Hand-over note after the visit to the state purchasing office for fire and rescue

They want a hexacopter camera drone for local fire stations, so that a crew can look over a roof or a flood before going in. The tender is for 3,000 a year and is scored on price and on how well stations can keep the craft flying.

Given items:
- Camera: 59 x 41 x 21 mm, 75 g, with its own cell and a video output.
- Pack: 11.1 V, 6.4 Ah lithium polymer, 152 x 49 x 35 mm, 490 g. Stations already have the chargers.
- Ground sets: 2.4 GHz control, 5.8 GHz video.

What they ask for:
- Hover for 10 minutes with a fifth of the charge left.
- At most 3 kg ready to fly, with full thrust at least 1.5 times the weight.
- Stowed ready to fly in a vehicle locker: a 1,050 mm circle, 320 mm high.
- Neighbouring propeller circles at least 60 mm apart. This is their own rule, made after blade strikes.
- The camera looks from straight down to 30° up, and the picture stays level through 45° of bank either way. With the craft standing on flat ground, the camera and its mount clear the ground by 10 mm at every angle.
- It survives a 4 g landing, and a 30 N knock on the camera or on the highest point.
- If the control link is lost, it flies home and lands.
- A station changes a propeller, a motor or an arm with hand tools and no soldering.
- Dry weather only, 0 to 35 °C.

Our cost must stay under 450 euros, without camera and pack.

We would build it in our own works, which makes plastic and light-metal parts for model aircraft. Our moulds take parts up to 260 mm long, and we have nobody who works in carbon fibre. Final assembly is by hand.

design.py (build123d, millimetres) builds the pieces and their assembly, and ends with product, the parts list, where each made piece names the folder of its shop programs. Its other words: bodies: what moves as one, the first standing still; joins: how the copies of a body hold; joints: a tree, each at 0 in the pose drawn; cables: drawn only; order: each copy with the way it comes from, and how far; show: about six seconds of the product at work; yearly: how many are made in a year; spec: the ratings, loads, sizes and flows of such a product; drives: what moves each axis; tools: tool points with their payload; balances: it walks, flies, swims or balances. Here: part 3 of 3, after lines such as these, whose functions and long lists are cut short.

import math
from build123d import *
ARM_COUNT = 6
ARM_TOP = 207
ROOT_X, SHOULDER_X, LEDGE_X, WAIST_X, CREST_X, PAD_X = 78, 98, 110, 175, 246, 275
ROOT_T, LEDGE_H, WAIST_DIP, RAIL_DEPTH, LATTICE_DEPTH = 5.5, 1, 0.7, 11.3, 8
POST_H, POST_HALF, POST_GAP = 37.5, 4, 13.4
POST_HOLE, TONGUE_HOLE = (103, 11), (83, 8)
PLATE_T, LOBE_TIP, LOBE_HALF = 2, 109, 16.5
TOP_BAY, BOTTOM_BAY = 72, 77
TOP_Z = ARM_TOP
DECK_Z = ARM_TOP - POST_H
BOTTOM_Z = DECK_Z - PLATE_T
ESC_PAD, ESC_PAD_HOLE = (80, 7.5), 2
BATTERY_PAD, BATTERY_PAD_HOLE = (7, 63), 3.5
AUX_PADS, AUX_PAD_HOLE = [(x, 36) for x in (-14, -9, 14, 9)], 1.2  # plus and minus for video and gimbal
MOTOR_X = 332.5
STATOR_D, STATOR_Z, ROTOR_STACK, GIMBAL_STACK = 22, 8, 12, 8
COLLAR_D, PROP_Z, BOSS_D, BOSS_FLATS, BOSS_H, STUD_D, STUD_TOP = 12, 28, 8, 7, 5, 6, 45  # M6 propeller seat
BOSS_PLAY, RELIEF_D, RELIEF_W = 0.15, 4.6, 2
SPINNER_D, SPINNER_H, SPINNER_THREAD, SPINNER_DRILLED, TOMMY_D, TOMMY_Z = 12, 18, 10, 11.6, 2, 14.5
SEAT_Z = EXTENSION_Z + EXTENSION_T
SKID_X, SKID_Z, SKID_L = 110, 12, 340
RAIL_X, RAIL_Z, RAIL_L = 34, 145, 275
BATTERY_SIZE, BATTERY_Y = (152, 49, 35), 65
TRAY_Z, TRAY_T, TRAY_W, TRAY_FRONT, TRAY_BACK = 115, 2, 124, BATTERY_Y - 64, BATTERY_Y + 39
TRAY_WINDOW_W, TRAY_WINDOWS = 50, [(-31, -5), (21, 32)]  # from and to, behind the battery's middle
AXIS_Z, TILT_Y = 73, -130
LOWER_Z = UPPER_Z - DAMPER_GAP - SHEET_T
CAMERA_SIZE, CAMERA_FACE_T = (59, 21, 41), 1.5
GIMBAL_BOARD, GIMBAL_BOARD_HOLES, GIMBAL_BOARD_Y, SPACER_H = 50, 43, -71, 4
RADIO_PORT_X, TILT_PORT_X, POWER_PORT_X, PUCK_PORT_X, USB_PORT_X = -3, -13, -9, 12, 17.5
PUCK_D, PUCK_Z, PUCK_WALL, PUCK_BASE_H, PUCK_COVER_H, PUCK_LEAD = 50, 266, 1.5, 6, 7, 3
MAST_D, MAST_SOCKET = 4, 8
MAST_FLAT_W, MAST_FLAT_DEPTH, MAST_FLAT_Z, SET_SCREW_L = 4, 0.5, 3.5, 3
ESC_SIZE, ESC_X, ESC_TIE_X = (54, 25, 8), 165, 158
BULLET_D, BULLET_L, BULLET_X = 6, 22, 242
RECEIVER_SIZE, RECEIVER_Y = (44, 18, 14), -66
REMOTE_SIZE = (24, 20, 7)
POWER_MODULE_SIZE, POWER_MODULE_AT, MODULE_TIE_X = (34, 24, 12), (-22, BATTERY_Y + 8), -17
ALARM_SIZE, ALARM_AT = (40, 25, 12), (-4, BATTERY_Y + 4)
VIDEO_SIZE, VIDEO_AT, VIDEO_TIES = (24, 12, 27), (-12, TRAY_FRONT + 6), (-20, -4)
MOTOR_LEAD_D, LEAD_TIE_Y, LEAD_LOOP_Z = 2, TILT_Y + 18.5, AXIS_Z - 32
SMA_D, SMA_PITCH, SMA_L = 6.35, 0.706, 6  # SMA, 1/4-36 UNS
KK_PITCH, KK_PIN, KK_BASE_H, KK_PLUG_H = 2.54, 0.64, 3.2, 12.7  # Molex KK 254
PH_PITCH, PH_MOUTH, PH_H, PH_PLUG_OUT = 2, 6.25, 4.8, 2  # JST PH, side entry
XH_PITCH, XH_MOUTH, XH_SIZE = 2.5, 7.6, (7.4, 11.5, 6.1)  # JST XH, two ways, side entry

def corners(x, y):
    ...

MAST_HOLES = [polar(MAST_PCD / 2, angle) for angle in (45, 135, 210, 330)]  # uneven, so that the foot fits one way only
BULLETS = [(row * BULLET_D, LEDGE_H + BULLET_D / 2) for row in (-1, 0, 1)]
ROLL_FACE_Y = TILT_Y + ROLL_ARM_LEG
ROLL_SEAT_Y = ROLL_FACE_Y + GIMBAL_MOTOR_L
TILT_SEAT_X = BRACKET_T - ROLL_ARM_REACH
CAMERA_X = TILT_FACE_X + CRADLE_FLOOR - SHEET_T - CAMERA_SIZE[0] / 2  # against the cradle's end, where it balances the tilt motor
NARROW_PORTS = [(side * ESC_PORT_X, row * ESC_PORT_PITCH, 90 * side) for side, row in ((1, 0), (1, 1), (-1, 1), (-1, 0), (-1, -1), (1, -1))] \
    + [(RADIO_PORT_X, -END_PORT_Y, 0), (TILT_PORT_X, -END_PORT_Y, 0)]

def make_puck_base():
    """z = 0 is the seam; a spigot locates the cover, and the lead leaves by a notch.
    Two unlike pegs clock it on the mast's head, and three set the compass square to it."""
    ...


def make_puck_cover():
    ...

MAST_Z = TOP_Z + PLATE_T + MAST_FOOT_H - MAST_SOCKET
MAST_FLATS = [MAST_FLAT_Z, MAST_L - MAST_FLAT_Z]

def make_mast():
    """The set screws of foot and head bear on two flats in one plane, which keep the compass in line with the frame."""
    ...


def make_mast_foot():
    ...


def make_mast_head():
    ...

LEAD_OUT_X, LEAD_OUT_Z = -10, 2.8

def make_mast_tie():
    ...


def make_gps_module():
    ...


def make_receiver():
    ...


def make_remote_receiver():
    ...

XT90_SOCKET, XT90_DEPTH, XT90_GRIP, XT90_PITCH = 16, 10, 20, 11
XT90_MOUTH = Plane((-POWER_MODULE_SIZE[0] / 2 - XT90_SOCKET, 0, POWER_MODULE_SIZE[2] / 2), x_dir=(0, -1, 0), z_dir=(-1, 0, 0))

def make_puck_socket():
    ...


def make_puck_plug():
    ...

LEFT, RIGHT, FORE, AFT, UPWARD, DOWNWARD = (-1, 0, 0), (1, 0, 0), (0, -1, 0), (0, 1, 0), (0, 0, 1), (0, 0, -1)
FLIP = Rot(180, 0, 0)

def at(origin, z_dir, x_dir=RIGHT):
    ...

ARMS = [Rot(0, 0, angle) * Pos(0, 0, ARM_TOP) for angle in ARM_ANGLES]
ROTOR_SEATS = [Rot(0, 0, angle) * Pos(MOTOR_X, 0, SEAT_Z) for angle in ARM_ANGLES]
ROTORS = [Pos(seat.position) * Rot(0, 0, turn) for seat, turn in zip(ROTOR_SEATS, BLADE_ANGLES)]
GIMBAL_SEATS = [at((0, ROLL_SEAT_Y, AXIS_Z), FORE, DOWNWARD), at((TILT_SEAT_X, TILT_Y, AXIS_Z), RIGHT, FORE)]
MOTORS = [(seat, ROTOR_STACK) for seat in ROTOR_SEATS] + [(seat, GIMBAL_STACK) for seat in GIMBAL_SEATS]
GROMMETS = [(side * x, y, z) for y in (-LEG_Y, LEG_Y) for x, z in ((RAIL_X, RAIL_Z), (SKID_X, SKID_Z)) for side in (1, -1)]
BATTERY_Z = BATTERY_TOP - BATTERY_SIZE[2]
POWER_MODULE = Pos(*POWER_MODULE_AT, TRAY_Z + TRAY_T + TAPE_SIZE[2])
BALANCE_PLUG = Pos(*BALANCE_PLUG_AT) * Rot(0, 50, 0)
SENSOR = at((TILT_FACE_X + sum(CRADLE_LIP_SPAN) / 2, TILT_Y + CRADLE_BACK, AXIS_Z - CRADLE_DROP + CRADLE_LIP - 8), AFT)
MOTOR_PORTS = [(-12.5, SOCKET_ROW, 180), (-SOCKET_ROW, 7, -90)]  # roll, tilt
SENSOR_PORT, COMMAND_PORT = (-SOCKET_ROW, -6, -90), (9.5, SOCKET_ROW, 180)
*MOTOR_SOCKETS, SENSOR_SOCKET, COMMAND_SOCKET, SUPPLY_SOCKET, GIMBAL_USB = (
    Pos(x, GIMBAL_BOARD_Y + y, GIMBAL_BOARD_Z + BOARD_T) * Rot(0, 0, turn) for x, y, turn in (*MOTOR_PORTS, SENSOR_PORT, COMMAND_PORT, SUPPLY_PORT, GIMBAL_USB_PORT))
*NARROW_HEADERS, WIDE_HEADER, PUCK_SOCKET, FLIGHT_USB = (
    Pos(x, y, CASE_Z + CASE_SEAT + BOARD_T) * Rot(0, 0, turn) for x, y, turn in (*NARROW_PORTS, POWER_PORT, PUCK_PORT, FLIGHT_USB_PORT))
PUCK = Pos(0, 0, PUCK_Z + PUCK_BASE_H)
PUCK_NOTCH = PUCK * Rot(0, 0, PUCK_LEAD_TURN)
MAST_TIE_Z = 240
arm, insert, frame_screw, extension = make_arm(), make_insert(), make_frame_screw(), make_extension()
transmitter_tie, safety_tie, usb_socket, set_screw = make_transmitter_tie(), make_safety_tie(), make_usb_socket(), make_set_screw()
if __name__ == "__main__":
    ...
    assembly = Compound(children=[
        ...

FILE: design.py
        PUCK_SOCKET * make_puck_socket(),  # Puck socket-1
        PUCK_SOCKET * make_puck_plug(),  # Puck plug-1
        Pos(0, RECEIVER_Y, DECK_Z) * make_receiver(),  # Receiver-1
        ARMS[0] * Pos(WAIST_X, 0, 0.05 - WAIST_DIP) * make_remote_receiver(),  # Remote receiver-1

        Pos(0, 0, TOP_Z + PLATE_T) * make_mast_foot(),  # Mast foot-1
        *[Pos(x, y, TOP_Z) * FLIP * frame_screw for x, y in MAST_HOLES],  # Frame screw
        Pos(0, 0, MAST_Z) * make_mast(),  # Mast-1
        at((0, 0, MAST_TIE_Z), FORE, UPWARD) * make_mast_tie(),  # Mast tie-1
        Pos(0, 0, PUCK_Z) * FLIP * make_mast_head(),  # Mast head-1
        *[at((MAST_D / 2 - MAST_FLAT_DEPTH + SET_SCREW_L, 0, MAST_Z + z), RIGHT, UPWARD) * set_screw for z in MAST_FLATS],  # Set screw
        PUCK * make_puck_base(),  # Puck base-1
        PUCK * Pos(0, 0, PUCK_WALL - PUCK_BASE_H) * make_gps_module(),  # GPS module-1
        PUCK * make_puck_cover(),  # Puck cover-1
    ])


# ---------------------------------------------------------------- the product

def names(piece, first, count):
    return [f"{piece}-{first + k}" for k in range(count)]


def point(place, *local):
    return [round(v, 2) for v in (place * Pos(*local)).position]


def way(place, local):
    return [round(v, 5) for v in ((place * Pos(*local)).position - place.position).normalized()]


def put(copies, side=None, travel=30, **more):
    step = {"put": [copies] if isinstance(copies, str) else copies, **more}
    return {**step, "from": list(side), "travel": travel} if side else step


def made(name, material, finish, **more):
    return {name: {"folder": name.lower().replace(" ", "_"), "material": material, "finish": finish, **more}}


def bought(name, what, finish, grams, material=None, **more):
    return {name: {"bought": what, "finish": finish, "grams": grams, **({"material": material} if material else {}), **more}}


def handed(piece, k):
    """The copy on arm k of a piece that comes in two hands."""
    return f"{piece} {'CW' if k % 2 else 'CCW'}-{k // 2 + 1}"


def motor_copies(m):
    """Base, stator, bell, magnet rotor and shaft of motor m; 0 to 5 drive the propellers, 6 rolls and 7 tilts the camera."""
    if m < ARM_COUNT:
        return [f"Motor base-{m + 1}", f"Stator-{m + 1}", handed("Motor bell", m), f"Magnet rotor-{m + 1}", f"Motor shaft-{m + 1}"]
    return [f"Gimbal {kind}-{m + 1 - ARM_COUNT}" for kind in ("motor base", "stator", "motor bell", "magnet rotor", "motor shaft")]


def standing(m):
    return motor_copies(m)[:2] + names("Bearing outer ring", 2 * m + 1, 2)


def turning(m):
    return motor_copies(m)[2:] + names("Bearing inner ring", 2 * m + 1, 2) + [f"Shim-{m + 1}", f"E-clip-{m + 1}"]


def motor_joins(m):
    """The shaft slips through the inner rings, which its shoulder and the clip shut in. The glue is an epoxy for 180 C."""
    base, wound, bell, magnets, shaft = motor_copies(m)
    return [[wound, base, "glue"], [magnets, bell, "glue"], [shaft, bell, "press"],
            *[[ring, base, "press"] for ring in names("Bearing outer ring", 2 * m + 1, 2)]]


def motor_steps(m):
    (base, wound, bell, magnets, shaft), seat = motor_copies(m), MOTORS[m][0]
    above, below = way(seat, UPWARD), way(seat, DOWNWARD)
    lower, upper = ([f"Bearing {ring} ring-{2 * m + k}" for ring in ("outer", "inner")] for k in (1, 2))
    lock = [put(f"Lock pellet-{m + 1}", way(ROTORS[m], AFT), 20)] if m < ARM_COUNT else []
    # A rotor's finished bell is balanced with putty between its magnets
    return [{"group": f"bell {m + 1}", "steps": [put(bell), put(shaft, below), put(magnets, below), *lock]},
            {"group": f"motor {m + 1}", "steps": [put(base), put(lower, below, 10), put(upper, above, 10), put(wound, above), put(f"@bell {m + 1}", above),
                                                  put(f"Shim-{m + 1}", below, 10), put(f"E-clip-{m + 1}", way(seat, LEFT), 20)]}]


def arm_steps(k):
    n = k + 1
    return [{"group": f"drive {n}", "steps": [put(f"Extension-{n}"), put(f"@motor {n}", UPWARD), put(names("Motor screw", 25 + 4 * k, 4), DOWNWARD, 15)]},
            {"group": f"arm {n}", "steps": [
                put(f"Arm-{n}"), put(names("Insert", 4 * k + 1, 4) + names("Pad insert", 4 * k + 1, 4), UPWARD, 10), put(names("Insert", 25 + 2 * k, 2), DOWNWARD),
                put(f"@drive {n}", UPWARD), put(names("Motor screw", 4 * k + 1, 4), UPWARD),
                put(f"Speed controller-{n}", DOWNWARD, 50), *[put(f"Bullet plug-{3 * k + row}", UPWARD) for row in (1, 3, 2)],
                put([f"Controller tie-{n}", f"Plug tie-{n}"], in_place="tied")]}]


def cable(diameter, colour, *through):
    return {"d": diameter, "finish": f"{colour} rubber", "through": list(through)}


def via(spot, heading, body="frame", place=Location()):
    return [body, point(place, *spot), way(place, heading)]


def into_header(place):
    return via((0, 0.3, KK_BASE_H + KK_PLUG_H), DOWNWARD, place=place)


def into_socket(place):
    return via((0, -PH_MOUTH - PH_PLUG_OUT, PH_H / 2), AFT, place=place)


def arm_cables(k):
    """Three phases from the motor to the bullet plugs and on through the lattice to the controller; its supply pair; its signal lead."""
    def on(spot, heading):
        return via(spot, heading, place=ARMS[k])
    esc_z = -RAIL_DEPTH - ESC_SIZE[2] / 2 + 0.5
    esc_in, esc_out = ESC_X - ESC_SIZE[0] / 2, ESC_X + ESC_SIZE[0] / 2
    leads = []
    for row, plug, gap in zip((-1, 0, 1), BULLETS, ((222, -4), (219, 3.8), (222, 5))):
        leads.append(cable(1.8, "black", on((MOTOR_X + LEAD_OUT_X, 1.9 * row, SEAT_Z - ARM_TOP + LEAD_OUT_Z), LEFT), on((PAD_X + 25, 1.9 * row, 3.4), LEFT),
                           on((PAD_X - 4, 1.9 * row, 4.4), LEFT), on((BULLET_X + BULLET_L / 2, *plug), LEFT)))
        leads.append(cable(1.8, "black", on((BULLET_X - BULLET_L / 2, *plug), LEFT), on((*gap, -6), DOWNWARD), on((*gap, -14), DOWNWARD),
                           on((211, 5 * row, -22), LEFT), on((esc_out, 5 * row, esc_z), LEFT)))
    for side, colour in ((1, "red"), (-1, "black")):
        leads.append(cable(2.6, colour, on((esc_in, 4 * side, esc_z), LEFT), on((POST_HOLE[0], 3.6 * side, -22), (-1, 0, -0.2)),
                           on((ESC_PAD[0], ESC_PAD[1] * side, -POST_H), DOWNWARD)))
    leads.append(cable(1.8, "black", on((esc_in, 0, esc_z), LEFT), on((POST_HOLE[0], 0, -14), LEFT), on((ROOT_X - 4, 0, -10), (-1, 0, 0.2)),
                       on((42, 0, -4), LEFT), into_header(NARROW_HEADERS[k])))
    return leads


BATTERY_END = -BATTERY_SIZE[0] / 2
MODULE_END, MODULE_H = POWER_MODULE_SIZE[0] / 2, POWER_MODULE_SIZE[2]
WINDOW_Y = BATTERY_Y + TRAY_WINDOWS[0][0] + 4
PLUG_Z = POWER_MODULE.position.Z + MODULE_H / 2
BOARD_BACK = GIMBAL_BOARD_Y + GIMBAL_BOARD / 2
SUPPLY_CABLES = [
    *[cable(4, colour, via((BATTERY_END, POWER_MODULE_AT[1] + y, BATTERY_Z + 5), LEFT), via((BATTERY_END - 10, POWER_MODULE_AT[1] + y, BATTERY_Z + 5), LEFT),
            via((BATTERY_END - 26, POWER_MODULE_AT[1] + y, BATTERY_Z + 21), UPWARD), via((BATTERY_END - 16, POWER_MODULE_AT[1] + y, PLUG_Z - 6), (1, 0, 1)),
            via((-y, 0, XT90_GRIP), DOWNWARD, place=POWER_MODULE * XT90_MOUTH.location)) for y, colour in ((-XT90_PITCH / 2, "red"), (XT90_PITCH / 2, "black"))],
    *[cable(4, colour, via((MODULE_END, side, MODULE_H / 2), RIGHT, place=POWER_MODULE), via((MODULE_END + 13, side, MODULE_H / 2 + 13), UPWARD, place=POWER_MODULE),
            via((x, y, BOTTOM_Z), UPWARD)) for (x, y), side, colour in zip(corners(*BATTERY_PAD), (3.6, -3.6), ("red", "black"))],
    cable(2.2, "black", via((13, 7, MODULE_H), UPWARD, place=POWER_MODULE), via((POWER_PORT_X, BOTTOM_BAY + 18, RAIL_Z + 4), UPWARD), via((POWER_PORT_X, BOTTOM_BAY + 5, DECK_Z), UPWARD),
          via((POWER_PORT_X, 50, 202), FORE), via((POWER_PORT_X, 29, 203), FORE), into_header(WIDE_HEADER)),
    cable(2, "grey", via((BATTERY_END, 60, BATTERY_Z + 20), LEFT), via((6, -3, 0), LEFT, place=BALANCE_PLUG), via((0, -3, 0), LEFT, place=BALANCE_PLUG)),
    cable(2, "black", via((0, 5, 0), RIGHT, place=BALANCE_PLUG), via((6, 5, 0), RIGHT, place=BALANCE_PLUG), via((-100, POWER_MODULE_AT[1], 100), DOWNWARD),
          via((BATTERY_END, POWER_MODULE_AT[1], BATTERY_Z - 3), RIGHT), via((ALARM_AT[0] - ALARM_SIZE[0] / 2, ALARM_AT[1], BATTERY_Z - 4), RIGHT)),
    *[cable(1.4, colour, via((x, y, BOTTOM_Z), DOWNWARD), via((x, y - 14, RAIL_Z), DOWNWARD), via((x, WINDOW_Y, TRAY_Z + 3), DOWNWARD),
            via((x, WINDOW_Y, TRAY_Z - 2), DOWNWARD), via((x, VIDEO_AT[1] + VIDEO_SIZE[1] / 2, TRAY_Z - 14), FORE)) for (x, y), colour in zip(AUX_PADS[:2], ("red", "black"))],
    *[cable(1.4, colour, via((x, y, BOTTOM_Z), DOWNWARD), via((x - 8, 0, 146), (0, -1, -0.5)), via((offset, -XH_MOUTH - PH_PLUG_OUT, XH_SIZE[2] / 2), AFT, place=SUPPLY_SOCKET))
      for (x, y), colour, offset in zip(AUX_PADS[2:], ("red", "black"), (-XH_PITCH / 2, XH_PITCH / 2))],
]
SIGNAL_CABLES = [
    cable(1.8, "black", via((RADIO_PORT_X, RECEIVER_Y + RECEIVER_SIZE[1] / 2, DECK_Z + 9), AFT), via((RADIO_PORT_X, -42, 191), (0, 0.5, 1)),
          via((RADIO_PORT_X, -27, 202), AFT), into_header(NARROW_HEADERS[6])),
    cable(1.6, "black", via((WAIST_X - REMOTE_SIZE[0] / 2, 0, ARM_TOP + 2.5), LEFT), via((LOBE_TIP, 0, ARM_TOP + 3), LEFT), via((ROOT_X, 0, ARM_TOP + 3), LEFT),
          via((56, -20, ARM_TOP + 4), (-0.5, -1, 0)), via((48, -30, ARM_TOP - 5), (-0.2, -0.4, -1)), via((RECEIVER_SIZE[0] / 2, RECEIVER_Y, DECK_Z + 7), LEFT)),
    cable(2.6, "black", via((-17.3, 0, -PUCK_LEAD / 2), LEFT, place=PUCK_NOTCH), via((-PUCK_D / 2, 0, -PUCK_LEAD / 2), LEFT, place=PUCK_NOTCH), via((-19, -29, 261), DOWNWARD),
          via((-11, -18, 251), (0.6, 0.8, 0)), via((0, -3.7, MAST_TIE_Z + 1), DOWNWARD), via((0, -3.7, MAST_TIE_Z - 2), DOWNWARD), via((11, -4, 229), (1, 0, -0.1)),
          via((34, -22, 218), (0.1, -1, -0.2)), via((22, -46, 216), (-0.7, -0.8, -0.1)), via((PUCK_PORT_X, -55, TOP_Z - 2), DOWNWARD), into_socket(PUCK_SOCKET)),
    cable(1.6, "black", via((0, 0.3, KK_BASE_H + KK_PLUG_H), UPWARD, place=NARROW_HEADERS[7]), via((TILT_PORT_X + 2, -28, 202), (0.4, -1, 0)), via((-7, -35.3, 194), DOWNWARD),
          via((-7, -35.3, 160), DOWNWARD), via((COMMAND_PORT[0], BOARD_BACK + 16, 134), DOWNWARD), into_socket(COMMAND_SOCKET)),
]

# The leads from the tilt motor and the cradle pass under the roll arm, clear of its stops, and hang in loops behind it.
# The loops of the sensor and video leads stay slack with the camera looking straight down at full roll.
GIMBAL_CABLES = [
    cable(MOTOR_LEAD_D, "black", via((LEAD_OUT_X, 0, LEAD_OUT_Z), LEFT, place=GIMBAL_SEATS[0]), via((0, ROLL_SEAT_Y - LEAD_OUT_Z, AXIS_Z + 16), UPWARD),
          via((0, ROLL_SEAT_Y + 5, AXIS_Z + 24), (0, 1, 0.2)), via((MOTOR_PORTS[0][0], BOARD_BACK + 3, 104), (-0.2, 1, 0.3)),
          via((MOTOR_PORTS[0][0], BOARD_BACK + 12, 115), UPWARD), into_socket(MOTOR_SOCKETS[0])),
    cable(MOTOR_LEAD_D, "black", via((LEAD_OUT_X, 0, LEAD_OUT_Z), LEFT, "roll", GIMBAL_SEATS[1]), via((TILT_SEAT_X + MOTOR_LEAD_D / 2, LEAD_TIE_Y, AXIS_Z), AFT, "roll"),
          via((-40, ROLL_FACE_Y - 6, AXIS_Z - 8), DOWNWARD, "roll"), via((-39, ROLL_FACE_Y + 2, AXIS_Z - 16), AFT, "roll"),
          via((-48, ROLL_SEAT_Y + 2, AXIS_Z - 6), (0, 1, 1)), via((-42, ROLL_SEAT_Y + 8, LOWER_Z - 2), UPWARD), into_socket(MOTOR_SOCKETS[1])),
    cable(1.6, "black", via((-9.5, 0, 2.8), LEFT, "tilt", SENSOR), via((-21, TILT_Y + 17, AXIS_Z - 19), DOWNWARD, "tilt"), via((-24, ROLL_FACE_Y + 2, LEAD_LOOP_Z), AFT, "roll"),
          via((-34, ROLL_SEAT_Y - 8, AXIS_Z - 6), (-0.2, 0.3, 1)), via((-35, GIMBAL_BOARD_Y + SENSOR_PORT[1] - 1, LOWER_Z + 2), UPWARD), into_socket(SENSOR_SOCKET)),
    cable(1.6, "black", via((CAMERA_X + 13, TILT_Y + CAMERA_SIZE[1] / 2, AXIS_Z), AFT, "tilt"), via((31, TILT_Y + 18.5, AXIS_Z - 16), DOWNWARD, "tilt"),
          via((26, ROLL_FACE_Y, LEAD_LOOP_Z), AFT, "roll"), via((26, ROLL_SEAT_Y + 40, LEAD_LOOP_Z), AFT),
          via((10, VIDEO_AT[1] - 12, 103), (0, 1, 0.3)), via((VIDEO_AT[0] + VIDEO_SIZE[0] / 2, VIDEO_AT[1], 105), LEFT)),
]

ROTOR_NAMES = [f"rotor {number}" for number in (2, 6, 4, 1, 5, 3)]  # the controller's numbers, in the arms' order
PROPELLERS, SPINNERS = ([handed(piece, k) for k in range(ARM_COUNT)] for piece in ("Propeller", "Spinner nut"))
STUD_THREAD = {"male": True, "d": STUD_D, "pitch": 1, "from": [0, 0, STUD_TOP], "to": [0, 0, PROP_Z + BOSS_H + RELIEF_W]}
NUT_THREAD = {"male": False, "d": STUD_D, "pitch": 1, "from": [0, 0, 0], "to": [0, 0, SPINNER_THREAD]}
GROMMET_SEATS = [(f"Grommet-{k + 1}", f"Leg-{k // 4 + 1}", f"{'Skid' if k // 2 % 2 else 'Rail'}-{k % 2 + 1}") for k in range(len(GROMMETS))] \
    + [(f"Hanger grommet-{k + 1}", eye, f"Rail-{k % 2 + 1}") for k, eye in enumerate(names("Tray hanger", 1, 4) + sorted(names("Rail hanger", 1, 2) * 2))]
DAMPER_TIES = ["Safety tie-1", "Safety tie-2", "White safety tie-1", "Safety tie-3"]
ROLL, TILT = ARM_COUNT, ARM_COUNT + 1
NYLON, ALUMINIUM, HARD_ALUMINIUM, SHEET = "PA6-GF30", "aluminium 6061-T6", "aluminium 7075-T6", "aluminium 5052-H32"
BLACK, RED, DARK_METAL = "black plastic", "#9c1a26 anodised aluminium", "#1d1d1f anodised aluminium"
CABLE_TIE = "cable tie 3.6 x 150, cut flush"
BEARING = "ball bearing 693ZZ, 3 x 8 x 4"
ROTOR_MOTOR = "frameless brushless motor 2212, 12 teeth and 14 magnets N35SH, 920 rpm/V, 11.1 V 12 A"
GIMBAL_MOTOR = "frameless brushless gimbal motor 2208, 12 teeth and 14 magnets N35SH, 80 rpm/V, 12 V 0.5 A"
ACTION_CAMERA = "action camera 59 x 41 x 21 with its own cell and video output"


def flying(turns, roll, tilt):
    return {"move": {**{name: (-360 if k % 2 else 360) * turns for k, name in enumerate(ROTOR_NAMES)}, "camera roll": roll, "camera tilt": tilt}, "seconds": 1, "steady": True}


product = {
    "name": "Hexacopter camera drone",
    "yearly": 3000,
    "pieces": {
        **made("Bottom plate", "FR4", BLACK), **made("Top plate", "FR4", BLACK), **made("Arm", NYLON, BLACK), **made("Extension", ALUMINIUM, DARK_METAL),
        **made("Motor base", ALUMINIUM, RED), **made("Motor shaft", "stainless steel 420", "stainless steel"),
        # The CW studs and nuts are cut left-handed, and their threads are listed so
        **made("Motor bell CCW", ALUMINIUM, RED, threads=[STUD_THREAD]), **made("Motor bell CW", ALUMINIUM, RED, threads=[{**STUD_THREAD, "left": True}]),
        **made("Propeller CCW", NYLON, BLACK), **made("Propeller CW", NYLON, BLACK),
        **made("Spinner nut CCW", ALUMINIUM, "aluminium", threads=[NUT_THREAD]), **made("Spinner nut CW", ALUMINIUM, "aluminium", threads=[{**NUT_THREAD, "left": True}]),
        **made("Leg", NYLON, BLACK), **made("Skid", ALUMINIUM, DARK_METAL), **made("Rail", ALUMINIUM, DARK_METAL),
        **made("Skid sleeve", "foam", "black foam"), **made("Tube cap", "TPE", "black rubber"),
        **made("Battery tray", "phenolic laminate", BLACK), **made("Tray hanger", NYLON, BLACK),
        **made("Battery pad", "rubber EPDM", "black rubber"), **made("Tape pad", "foam", "grey foam"),
        **made("Rail hanger", ALUMINIUM, "aluminium"), **made("Upper damper plate", SHEET, DARK_METAL), **made("Lower damper plate", SHEET, DARK_METAL),
        **made("Damper", "rubber EPDM", "black rubber"), **made("Roll bracket", SHEET, DARK_METAL), **made("Roll arm", SHEET, DARK_METAL), **made("Cradle", SHEET, DARK_METAL),
        **made("Gimbal motor base", ALUMINIUM, DARK_METAL), **made("Gimbal motor bell", ALUMINIUM, DARK_METAL), **made("Gimbal motor shaft", "stainless steel 420", "stainless steel"),
        **made("Gimbal board", "FR4", "#1c2f66 plastic"), **made("Flight board", "FR4", "green plastic"),
        **made("Controller base", "ABS", "dark grey plastic"), **made("Controller cover", "ABS", "dark grey plastic"), **made("Controller pad", "foam", "grey foam"),
        **made("Mast foot", ALUMINIUM, "aluminium"), **made("Mast", HARD_ALUMINIUM, "aluminium"), **made("Mast head", ALUMINIUM, "aluminium"),
        **made("Puck base", "ASA", "dark grey plastic"), **made("Puck cover", "ASA", "dark grey plastic"),

        "Insert": {"bought": "INSERT M2.5x5"},
        "Pad insert": {"bought": "INSERT M3x5"},
        "Frame screw": {"bought": "ISO4762 M2.5x5", "finish": "blackened steel"},
        "Motor screw": {"bought": "ISO7380 M3x8", "finish": "blackened steel"},
        "Set screw": {"bought": "ISO4026 M2.5x3", "finish": "blackened steel"},
        "Leg bolt": {"bought": "ISO7380 M3x12", "finish": "blackened steel"},
        "Gear bolt": {"bought": "ISO7380 M3x10", "finish": "blackened steel"},
        "Gimbal screw": {"bought": "ISO7380 M3x6", "finish": "blackened steel"},
        "Board screw": {"bought": "ISO7045 M2.5x12"},
        "Case screw": {"bought": "TAPPING 2.2x9.5"},
        "Lock nut": {"bought": "ISO10511 M3"},
        "Board nut": {"bought": "ISO10511 M2.5"},
        "Propeller washer": {"bought": "ISO7089 M6"},
        "E-clip": {"bought": "DIN6799 2.3"},
        **bought("Shim", "shim washer 3.1 x 4.8 x 0.5", "brass", 0.05, "brass"),
        **bought("Lock pellet", "nylon thread-locking pellet 2.5 x 2.5", "white plastic", 0.02, "PA6"),
        **bought("Board spacer", "nylon spacer 5 x 2.7 x 4", "white plastic", 0.07, "PA6"),
        **bought("Bearing outer ring", BEARING, "steel", 0.55, "steel"), **bought("Bearing inner ring", BEARING, "steel", 0.25, "steel"),
        **bought("Stator", ROTOR_MOTOR, "copper", 24, "steel"),
        **bought("Magnet rotor", ROTOR_MOTOR, "steel", 10, "steel"),
        **bought("Gimbal stator", GIMBAL_MOTOR, "copper", 17, "steel"),
        **bought("Gimbal magnet rotor", GIMBAL_MOTOR, "steel", 7, "steel"),
        **bought("Speed controller", "brushless speed controller 30 A, 9 to 16.8 V, sleeved", "#1b1f33 plastic", 27.2),
        **bought("Branch fuse", "surface-mount fuse 20 A, fast, 10 x 3.1 x 3.1", "white plastic", 0.3),
        **bought("Bullet plug", "bullet connector pair 3.5 mm 40 A, sleeved", BLACK, 1.2),
        **bought("Controller tie", CABLE_TIE, BLACK, 0.4, "PA6", flexible=True),
        **bought("Plug tie", CABLE_TIE, BLACK, 0.4, "PA6", flexible=True),
        **bought("Mast tie", CABLE_TIE, BLACK, 0.2, "PA6", flexible=True), **bought("Lead tie", CABLE_TIE, BLACK, 0.3, "PA6", flexible=True),
        **bought("Module tie", CABLE_TIE, BLACK, 0.3, "PA6", flexible=True), **bought("Transmitter tie", CABLE_TIE, BLACK, 0.3, "PA6", flexible=True),
        **bought("Safety tie", CABLE_TIE, BLACK, 0.3, "PA6", flexible=True), **bought("White safety tie", CABLE_TIE, "white plastic", 0.3, "PA6", flexible=True),
        **bought("Grommet", "rubber grommet for 10 mm tube, hole 14, wall 6", "black rubber", 0.9, "rubber EPDM"),
        **bought("Hanger grommet", "rubber grommet with beaded bore for 10 mm tube, hole 14, wall 6", "black rubber", 0.9, "rubber EPDM"),
        **bought("Battery", "lithium polymer battery 3S 11.1 V 6.4 Ah 25 C", "#1f3c9c plastic", 490),
        **bought("Battery strap", "hook-and-loop strap 10 x 220", "black fabric", 2, "fabric"),
        **bought("Camera strap", "hook-and-loop strap 8 x 200", "black fabric", 1.3, "fabric"),
        **bought("Power module", "power module 90 A with XT90 socket, current sensor and 5.3 V 2.25 A regulator", BLACK, 28),
        **bought("Battery plug", "XT90 plug with sheath, 90 A", BLACK, 8),
        **bought("Balance plug", "JST XH 4-way plug and inline socket", "light grey plastic", 1),
        **bought("Cell alarm", "lithium cell monitor with low-voltage buzzer, 1 to 8 cells", BLACK, 9),
        **bought("Video transmitter", "video transmitter 5.8 GHz 200 mW, 7 to 24 V, SMA", BLACK, 14,
                 threads=[{"male": True, "d": SMA_D, "pitch": SMA_PITCH, "from": [0, 0, 0], "to": [0, 0, -SMA_L]}]),
        **bought("Video antenna", "capped cloverleaf antenna 5.8 GHz, SMA", "light grey plastic", 11,
                 threads=[{"male": False, "d": SMA_D, "pitch": SMA_PITCH, "from": [0, 0, -1], "to": [0, 0, -SMA_L]}]),
        **bought("Camera body", ACTION_CAMERA, BLACK, 70), **bought("Camera face", ACTION_CAMERA, "#d9dad6 plastic", 4), **bought("Camera display", ACTION_CAMERA, "#66735c plastic", 1),
        **bought("Gimbal sensor", "inertial sensor module MPU-6050, 5 V", "#1c2f66 plastic", 1.5),
        **bought("GPS module", "satellite receiver and compass module with patch antenna, 5 V", "#b9a98c plastic", 20),
        **bought("Receiver", "radio receiver 2.4 GHz, serial output, 5 V", "#4c4c56 plastic", 11),
        **bought("Remote receiver", "remote radio receiver 2.4 GHz", "dark grey plastic", 3),
        **bought("Narrow header", "keyed header KK 254, 3 ways, 4 A", "white plastic", 0.4), **bought("Narrow plug", "keyed plug KK 254, 3 ways, 4 A", BLACK, 0.4),
        **bought("Wide header", "keyed header KK 254, 6 ways, 4 A", "white plastic", 0.8), **bought("Wide plug", "keyed plug KK 254, 6 ways, 4 A", BLACK, 0.8),
        **bought("Motor socket", "socket JST S3B-PH-K, 2 A", "white plastic", 0.3), **bought("Motor plug", "plug JST PHR-3, 2 A", "white plastic", 0.2),
        **bought("Sensor socket", "socket JST S4B-PH-K, 2 A", "white plastic", 0.4), **bought("Sensor plug", "plug JST PHR-4, 2 A", "white plastic", 0.2),
        **bought("Command socket", "socket JST S5B-PH-K, 2 A", "white plastic", 0.5), **bought("Command plug", "plug JST PHR-5, 2 A", "white plastic", 0.3),
        **bought("Puck socket", "socket JST S6B-PH-K, 2 A", "white plastic", 0.6), **bought("Puck plug", "plug JST PHR-6, 2 A", "white plastic", 0.3),
        **bought("Supply socket", "socket JST S2B-XH-A-1, 3 A", "white plastic", 0.4), **bought("Supply plug", "plug JST XHP-2, 3 A", "white plastic", 0.2),
        **bought("USB socket", "USB Micro-B socket, Molex 105017", "steel", 0.3),
    },
    "bodies": {
        "frame": ["Bottom plate-1"],
        **{name: turning(k) + [PROPELLERS[k], f"Propeller washer-{k + 1}", f"Lock pellet-{k + 1}", SPINNERS[k]] for k, name in enumerate(ROTOR_NAMES)},
        "roll": turning(ROLL) + standing(TILT) + ["Roll arm-1", "Lead tie-1"] + names("Motor screw", 57, 8),
        "tilt": turning(TILT) + ["Cradle-1", "Camera body-1", "Camera face-1", "Camera display-1", "Camera strap-1", "Gimbal sensor-1"] + names("Gimbal screw", 1, 4),
    },
    # Screws in metal threads are also set with medium threadlocker
    "joins": [
        *[join for m in range(len(MOTORS)) for join in motor_joins(m)],
        # The inserts are knurled and melted into the nylon
        *[[insert, f"Arm-{k + 1}", "press"] for k in range(ARM_COUNT)
          for insert in names("Insert", 4 * k + 1, 4) + names("Insert", 25 + 2 * k, 2) + names("Pad insert", 4 * k + 1, 4)],
        *[[f"Lock pellet-{k + 1}", handed("Motor bell", k), "press"] for k in range(ARM_COUNT)],
        *[[f"Controller tie-{k + 1}", held, "tie"] for k in range(ARM_COUNT) for held in (f"Arm-{k + 1}", f"Speed controller-{k + 1}")],
        *[[f"Plug tie-{k + 1}", held, "tie"] for k in range(ARM_COUNT) for held in (f"Arm-{k + 1}", *names("Bullet plug", 3 * k + 1, 3)[::2])],
        *[[f"Skid sleeve-{k + 1}", f"Skid-{k // 2 + 1}", "press"] for k in range(4)],
        *[[f"Tube cap-{k + 1}", f"{'Skid' if k < 4 else 'Rail'}-{k // 2 % 2 + 1}", "press"] for k in range(8)],
        *[join for ring, eye, through in GROMMET_SEATS for join in ([ring, eye, "snap"], [through, ring, "press"])],
        *[[damper, f"{plate} damper plate-1", "snap"] for damper in names("Damper", 1, 4) for plate in ("Upper", "Lower")],
        *[[tie, damper, "tie"] for tie, damper in zip(DAMPER_TIES, names("Damper", 1, 4))],
        *[[strap, held, "tie"] for strap in names("Battery strap", 1, 2) for held in ("Battery-1", "Battery tray-1")],
        ["Camera face-1", "Camera body-1", "glue"], ["Camera display-1", "Camera face-1", "glue"],
        ["Camera strap-1", "Camera body-1", "tie"], ["Camera strap-1", "Cradle-1", "tie"], ["Lead tie-1", "Roll arm-1", "tie"],
        *[[tie, held, "tie"] for tie, unit in (("Module tie-1", "Power module-1"), ("Transmitter tie-1", "Video transmitter-1"), ("Transmitter tie-2", "Video transmitter-1"))
          for held in (unit, "Battery tray-1")],
        *[[tape, held, "glue"] for tape, unit in zip(names("Tape pad", 1, 4), ["Power module-1"] * 3 + ["Video transmitter-1"]) for held in (unit, "Battery tray-1")],
        *[[pad, "Battery tray-1", "glue"] for pad in names("Battery pad", 1, 2)],
        # Double-sided tape holds these, and hook-and-loop tape the alarm, which moves from pack to pack
        ["Gimbal sensor-1", "Cradle-1", "glue"], ["Receiver-1", "Bottom plate-1", "glue"], ["Remote receiver-1", "Arm-1", "glue"],
        ["Controller pad-1", "Bottom plate-1", "glue"], ["Controller base-1", "Controller pad-1", "glue"], ["Cell alarm-1", "Battery-1", "glue"],
        # Plugs hold by their sprung contacts and pull out by hand
        ["Battery plug-1", "Power module-1", "press"],
        *[join for kind, socket, board, count in (("Narrow", "header", "Flight", len(NARROW_PORTS)), ("Wide", "header", "Flight", 1), ("Puck", "socket", "Flight", 1),
                                                  ("Motor", "socket", "Gimbal", len(MOTOR_PORTS)), *[(kind, "socket", "Gimbal", 1) for kind in ("Sensor", "Command", "Supply")])
          for n in range(1, count + 1) for join in ([f"{kind} {socket}-{n}", f"{board} board-1", "solder"], [f"{kind} plug-{n}", f"{kind} {socket}-{n}", "press"])],
        ["USB socket-1", "Gimbal board-1", "solder"], ["USB socket-2", "Flight board-1", "solder"],
        *[[fuse, "Bottom plate-1", "solder"] for fuse in names("Branch fuse", 1, ARM_COUNT)],
        ["Mast tie-1", "Mast-1", "tie"],
        ["Puck base-1", "Mast head-1", "glue"], ["GPS module-1", "Puck base-1", "glue"], ["Puck cover-1", "Puck base-1", "glue"],
    ],
    "joints": [
        *[{"name": name, "type": "hinge", "on": "frame", "moves": name, "at": list((seat * Pos(0, 0, STATOR_Z)).position), "axis": UPWARD} for name, seat in zip(ROTOR_NAMES, ROTOR_SEATS)],
        {"name": "camera roll", "type": "hinge", "on": "frame", "moves": "roll", "at": point(GIMBAL_SEATS[0], 0, 0, STATOR_Z), "axis": FORE, "range": [-45, 45]},
        {"name": "camera tilt", "type": "hinge", "on": "roll", "moves": "tilt", "at": point(GIMBAL_SEATS[1], 0, 0, STATOR_Z), "axis": LEFT, "range": [-90, 30]},
    ],
    # All eight drive directly: 0.0104 N m/A to 12 A at the rotors, 0.12 N m/A to 0.42 A at the gimbal.
    # A rotor hovers at 5200 rpm on 0.07 N m, and lifts about 7 N at its peak.
    "drives": [
        *[{"joint": name, "by": motor_copies(k)[1:4:2], "rated": 0.1, "peak": 0.12, "speed": 61200, "brake": False} for k, name in enumerate(ROTOR_NAMES)],
        *[{"joint": name, "by": motor_copies(m)[1:4:2], "rated": 0.03, "peak": 0.05, "speed": 200, "brake": False} for m, name in ((ROLL, "camera roll"), (TILT, "camera tilt"))],
    ],
    "tools": [{"on": "Cradle-1", "at": [CAMERA_X, TILT_Y, AXIS_Z], "payload_kg": 0.075}],
    "balances": True,
    # 11.1 V, 27 A in hover, 73 A peak: battery, 12 AWG, XT90 plug (the only hard disconnect), power module and 12 AWG, each good for 90 A,
    #   then the bottom plate with its 80 A fuse. The flight board holds the peak by the module's current sense, whose 5 V at 90 A
    #   it divides to 3.2 V. From the plate:
    #   six 16 AWG pairs (12 A each, fused 20 A) to the 30 A speed controllers, three phases from each through bullet plugs to its stator;
    #   a 24 AWG pair (1 A, fused 2 A) to the gimbal board; a 24 AWG pair (0.2 A, fused 1 A) to the video transmitter.
    # The pack has no cut-off, which would drop the craft: the cell alarm sounds and the flight board lands it at 3.5 V a cell.
    # 5.3 V, 2.25 A: power module to the flight board by a six-core lead with voltage and current sense; from there to the receiver,
    #   its remote receiver and the puck. 3.3 V, 0.1 A: made on the flight board for its processor, inertial sensor and barometer.
    # Flight board outputs: a pulse lead to each speed controller, and one to the gimbal board for tilt. Disarming stops the six pulses.
    # Gimbal board: a three-phase driver and a three-core lead for each of the roll and tilt motors; 5 V, 0.05 A for its processor
    #   and, by a four-core lead, the sensor on the cradle. The camera runs on its own cell; its video lead goes to the transmitter.
    # Each board has a USB socket for set-up, tuning and firmware: the flight board's faces the rear bay, the gimbal board's the right side.
    "cables": [*[lead for k in range(ARM_COUNT) for lead in arm_cables(k)], *SUPPLY_CABLES, *SIGNAL_CABLES, *GIMBAL_CABLES],
    # Leads are laid and soldered before their ties are drawn up and the top plate goes on
    "order": [
        *[step for m in range(len(MOTORS)) for step in motor_steps(m)],
        *[step for k in range(ARM_COUNT) for step in arm_steps(k)],
        {"group": "flight board", "steps": [put("Flight board-1"), put(names("Narrow header", 1, 8) + ["Wide header-1", "Puck socket-1", "USB socket-2"], UPWARD)]},
        {"group": "flight controller", "steps": [
            put("Controller base-1"), put("@flight board", UPWARD), put("Controller cover-1", UPWARD), put(names("Case screw", 1, 4), DOWNWARD)]},
        {"group": "top", "steps": [
            put("Top plate-1"), put("Mast foot-1", UPWARD), put(names("Frame screw", 37, 4), DOWNWARD), put("Mast-1", UPWARD), put("Mast head-1", UPWARD),
            put(names("Set screw", 1, 2), RIGHT), put("Puck base-1", UPWARD), put("GPS module-1", UPWARD), put("Puck cover-1", UPWARD), put("Mast tie-1", in_place="tied")]},
        {"group": "gimbal board", "steps": [
            put("Gimbal board-1"), put(names("Motor socket", 1, 2) + ["Sensor socket-1", "Command socket-1", "Supply socket-1", "USB socket-1"], UPWARD)]},
        {"group": "gimbal hanger", "steps": [
            put("Upper damper plate-1"), put(names("Rail hanger", 1, 2), UPWARD), put(names("Motor screw", 49, 4), DOWNWARD), put(names("Hanger grommet", 5, 4), FORE, 15)]},
        {"group": "gimbal", "steps": [
            put("Lower damper plate-1"), put("Roll bracket-1", DOWNWARD), put(names("Gear bolt", 5, 2), UPWARD), put(names("Lock nut", 13, 2), DOWNWARD, 60),
            put(f"@motor {ROLL + 1}", FORE), put(names("Motor screw", 53, 4), AFT), put("Roll arm-1", FORE), put(names("Motor screw", 61, 4), FORE),
            put(f"@motor {TILT + 1}", RIGHT), put(names("Motor screw", 57, 4), LEFT), put("Lead tie-1", in_place="tied"),
            put("Cradle-1", RIGHT), put(names("Gimbal screw", 1, 4), RIGHT),
            put("Gimbal sensor-1", path=[[0, 3, 0], [0, 0, -30]]), put(names("Board spacer", 1, 4), UPWARD), put("@gimbal board", UPWARD),
            put(names("Board screw", 1, 4), UPWARD), put(names("Board nut", 1, 4), DOWNWARD, 15),
            put(["Motor plug-1", "Command plug-1", "Supply plug-1"], AFT), put(["Motor plug-2", "Sensor plug-1"], LEFT),
            put(names("Damper", 1, 4), UPWARD), put("@gimbal hanger", UPWARD), put(DAMPER_TIES, in_place="threaded")]},
        {"group": "tray", "steps": [
            put("Battery tray-1"), put(names("Tape pad", 1, 3), UPWARD), put(names("Battery pad", 1, 2) + ["Tape pad-4"], DOWNWARD),
            put("Power module-1", UPWARD), put("Video transmitter-1", DOWNWARD), put(["Module tie-1", *names("Transmitter tie", 1, 2)], in_place="tied")]},
        *[{"group": f"tray hanger {n}", "steps": [put(f"Tray hanger-{n}"), put(f"Hanger grommet-{n}", AFT, 15)]} for n in range(1, 5)],
        *[{"group": f"arch {n}", "steps": [put(f"Leg-{n}"), put(names("Grommet", 4 * n - 3, 4), FORE, 15)]} for n in (1, 2)],
        # The tubes are wetted with soapy water, and each piece is threaded on to rails that already stand in the front arch
        {"group": "gear", "steps": [
            put("@arch 1"), put(names("Rail", 1, 2), AFT, 110), put("@tray hanger 1", AFT, 125), put("@tray hanger 2", AFT, 125), put("@arch 2", AFT, 95),
            put("@tray hanger 3", AFT, 45), put("@tray hanger 4", AFT, 45), put(names("Skid", 1, 2), FORE, SKID_L),
            put(["Skid sleeve-1", "Skid sleeve-3"], FORE, 50), put(["Skid sleeve-2", "Skid sleeve-4"], AFT, 50)]},
        # The arms are screwed on from below before tray hangers and skids stand under their screws
        {"group": "airframe", "steps": [
            put("Bottom plate-1"), put(names("Branch fuse", 1, ARM_COUNT), UPWARD),
            *[step for k in range(ARM_COUNT) for step in (put(f"@arm {k + 1}", UPWARD, 60), put(names("Frame screw", 25 + 2 * k, 2), DOWNWARD))]]},

        put("@gear"), put(names("Lock nut", 1, 8), FORE, 15), put("@airframe", UPWARD), put(names("Leg bolt", 1, 8), UPWARD),
        put("Controller pad-1", UPWARD, 50), put("@flight controller", UPWARD, 50), put("Puck plug-1", FORE), put(["Receiver-1", "Remote receiver-1"], UPWARD, 50),
        put(names("Narrow plug", 1, 8) + ["Wide plug-1"], UPWARD), put("@top", UPWARD), put(names("Frame screw", 1, 24), UPWARD),
        put(names("Lock nut", 9, 4), AFT, 15), put("@tray", DOWNWARD, 170), put(names("Gear bolt", 1, 4), DOWNWARD),
        put("Video antenna-1", DOWNWARD), put("@gimbal", FORE, 150),
        put(names("Tube cap", 1, 8)[::2], FORE, 15), put(names("Tube cap", 1, 8)[1::2], AFT, 15),
        put(["Camera body-1", "Camera face-1", "Camera display-1"], FORE), put("Camera strap-1", in_place="wound"),
        put("Battery-1", DOWNWARD, 130), put(names("Battery strap", 1, 2), in_place="wound"), put("Cell alarm-1", DOWNWARD, 90),
        put(PROPELLERS, UPWARD), put(names("Propeller washer", 1, ARM_COUNT), UPWARD), put(SPINNERS, UPWARD),
        put("Battery plug-1", LEFT, 50), put("Balance plug-1", AFT, 120),
    ],
    "show": [flying(2, 0, 0), flying(6, 0, -90), flying(10, 0, 25), flying(14, 35, 0), flying(18, -35, -30), flying(22, 0, 0)],
    "spec": {"grams": 2400, "volts": 11.1, "loads": [
        {"on": "Extension-1", "newtons": 8, "way": UPWARD, "at": [MOTOR_X, 0, SEAT_Z]},
        {"on": "Bottom plate-1", "newtons": 100, "way": DOWNWARD, "at": [0, 0, DECK_Z]},
        {"on": "Battery tray-1", "newtons": 20, "way": DOWNWARD, "at": [0, BATTERY_Y, TRAY_Z + TRAY_T]},
        {"on": "Cradle-1", "newtons": 30, "way": DOWNWARD, "at": [CAMERA_X, TILT_Y, AXIS_Z - CAMERA_SIZE[2] / 2]},
        {"on": "Mast head-1", "newtons": 30, "way": RIGHT, "at": [0, 0, PUCK_Z]}]},
}
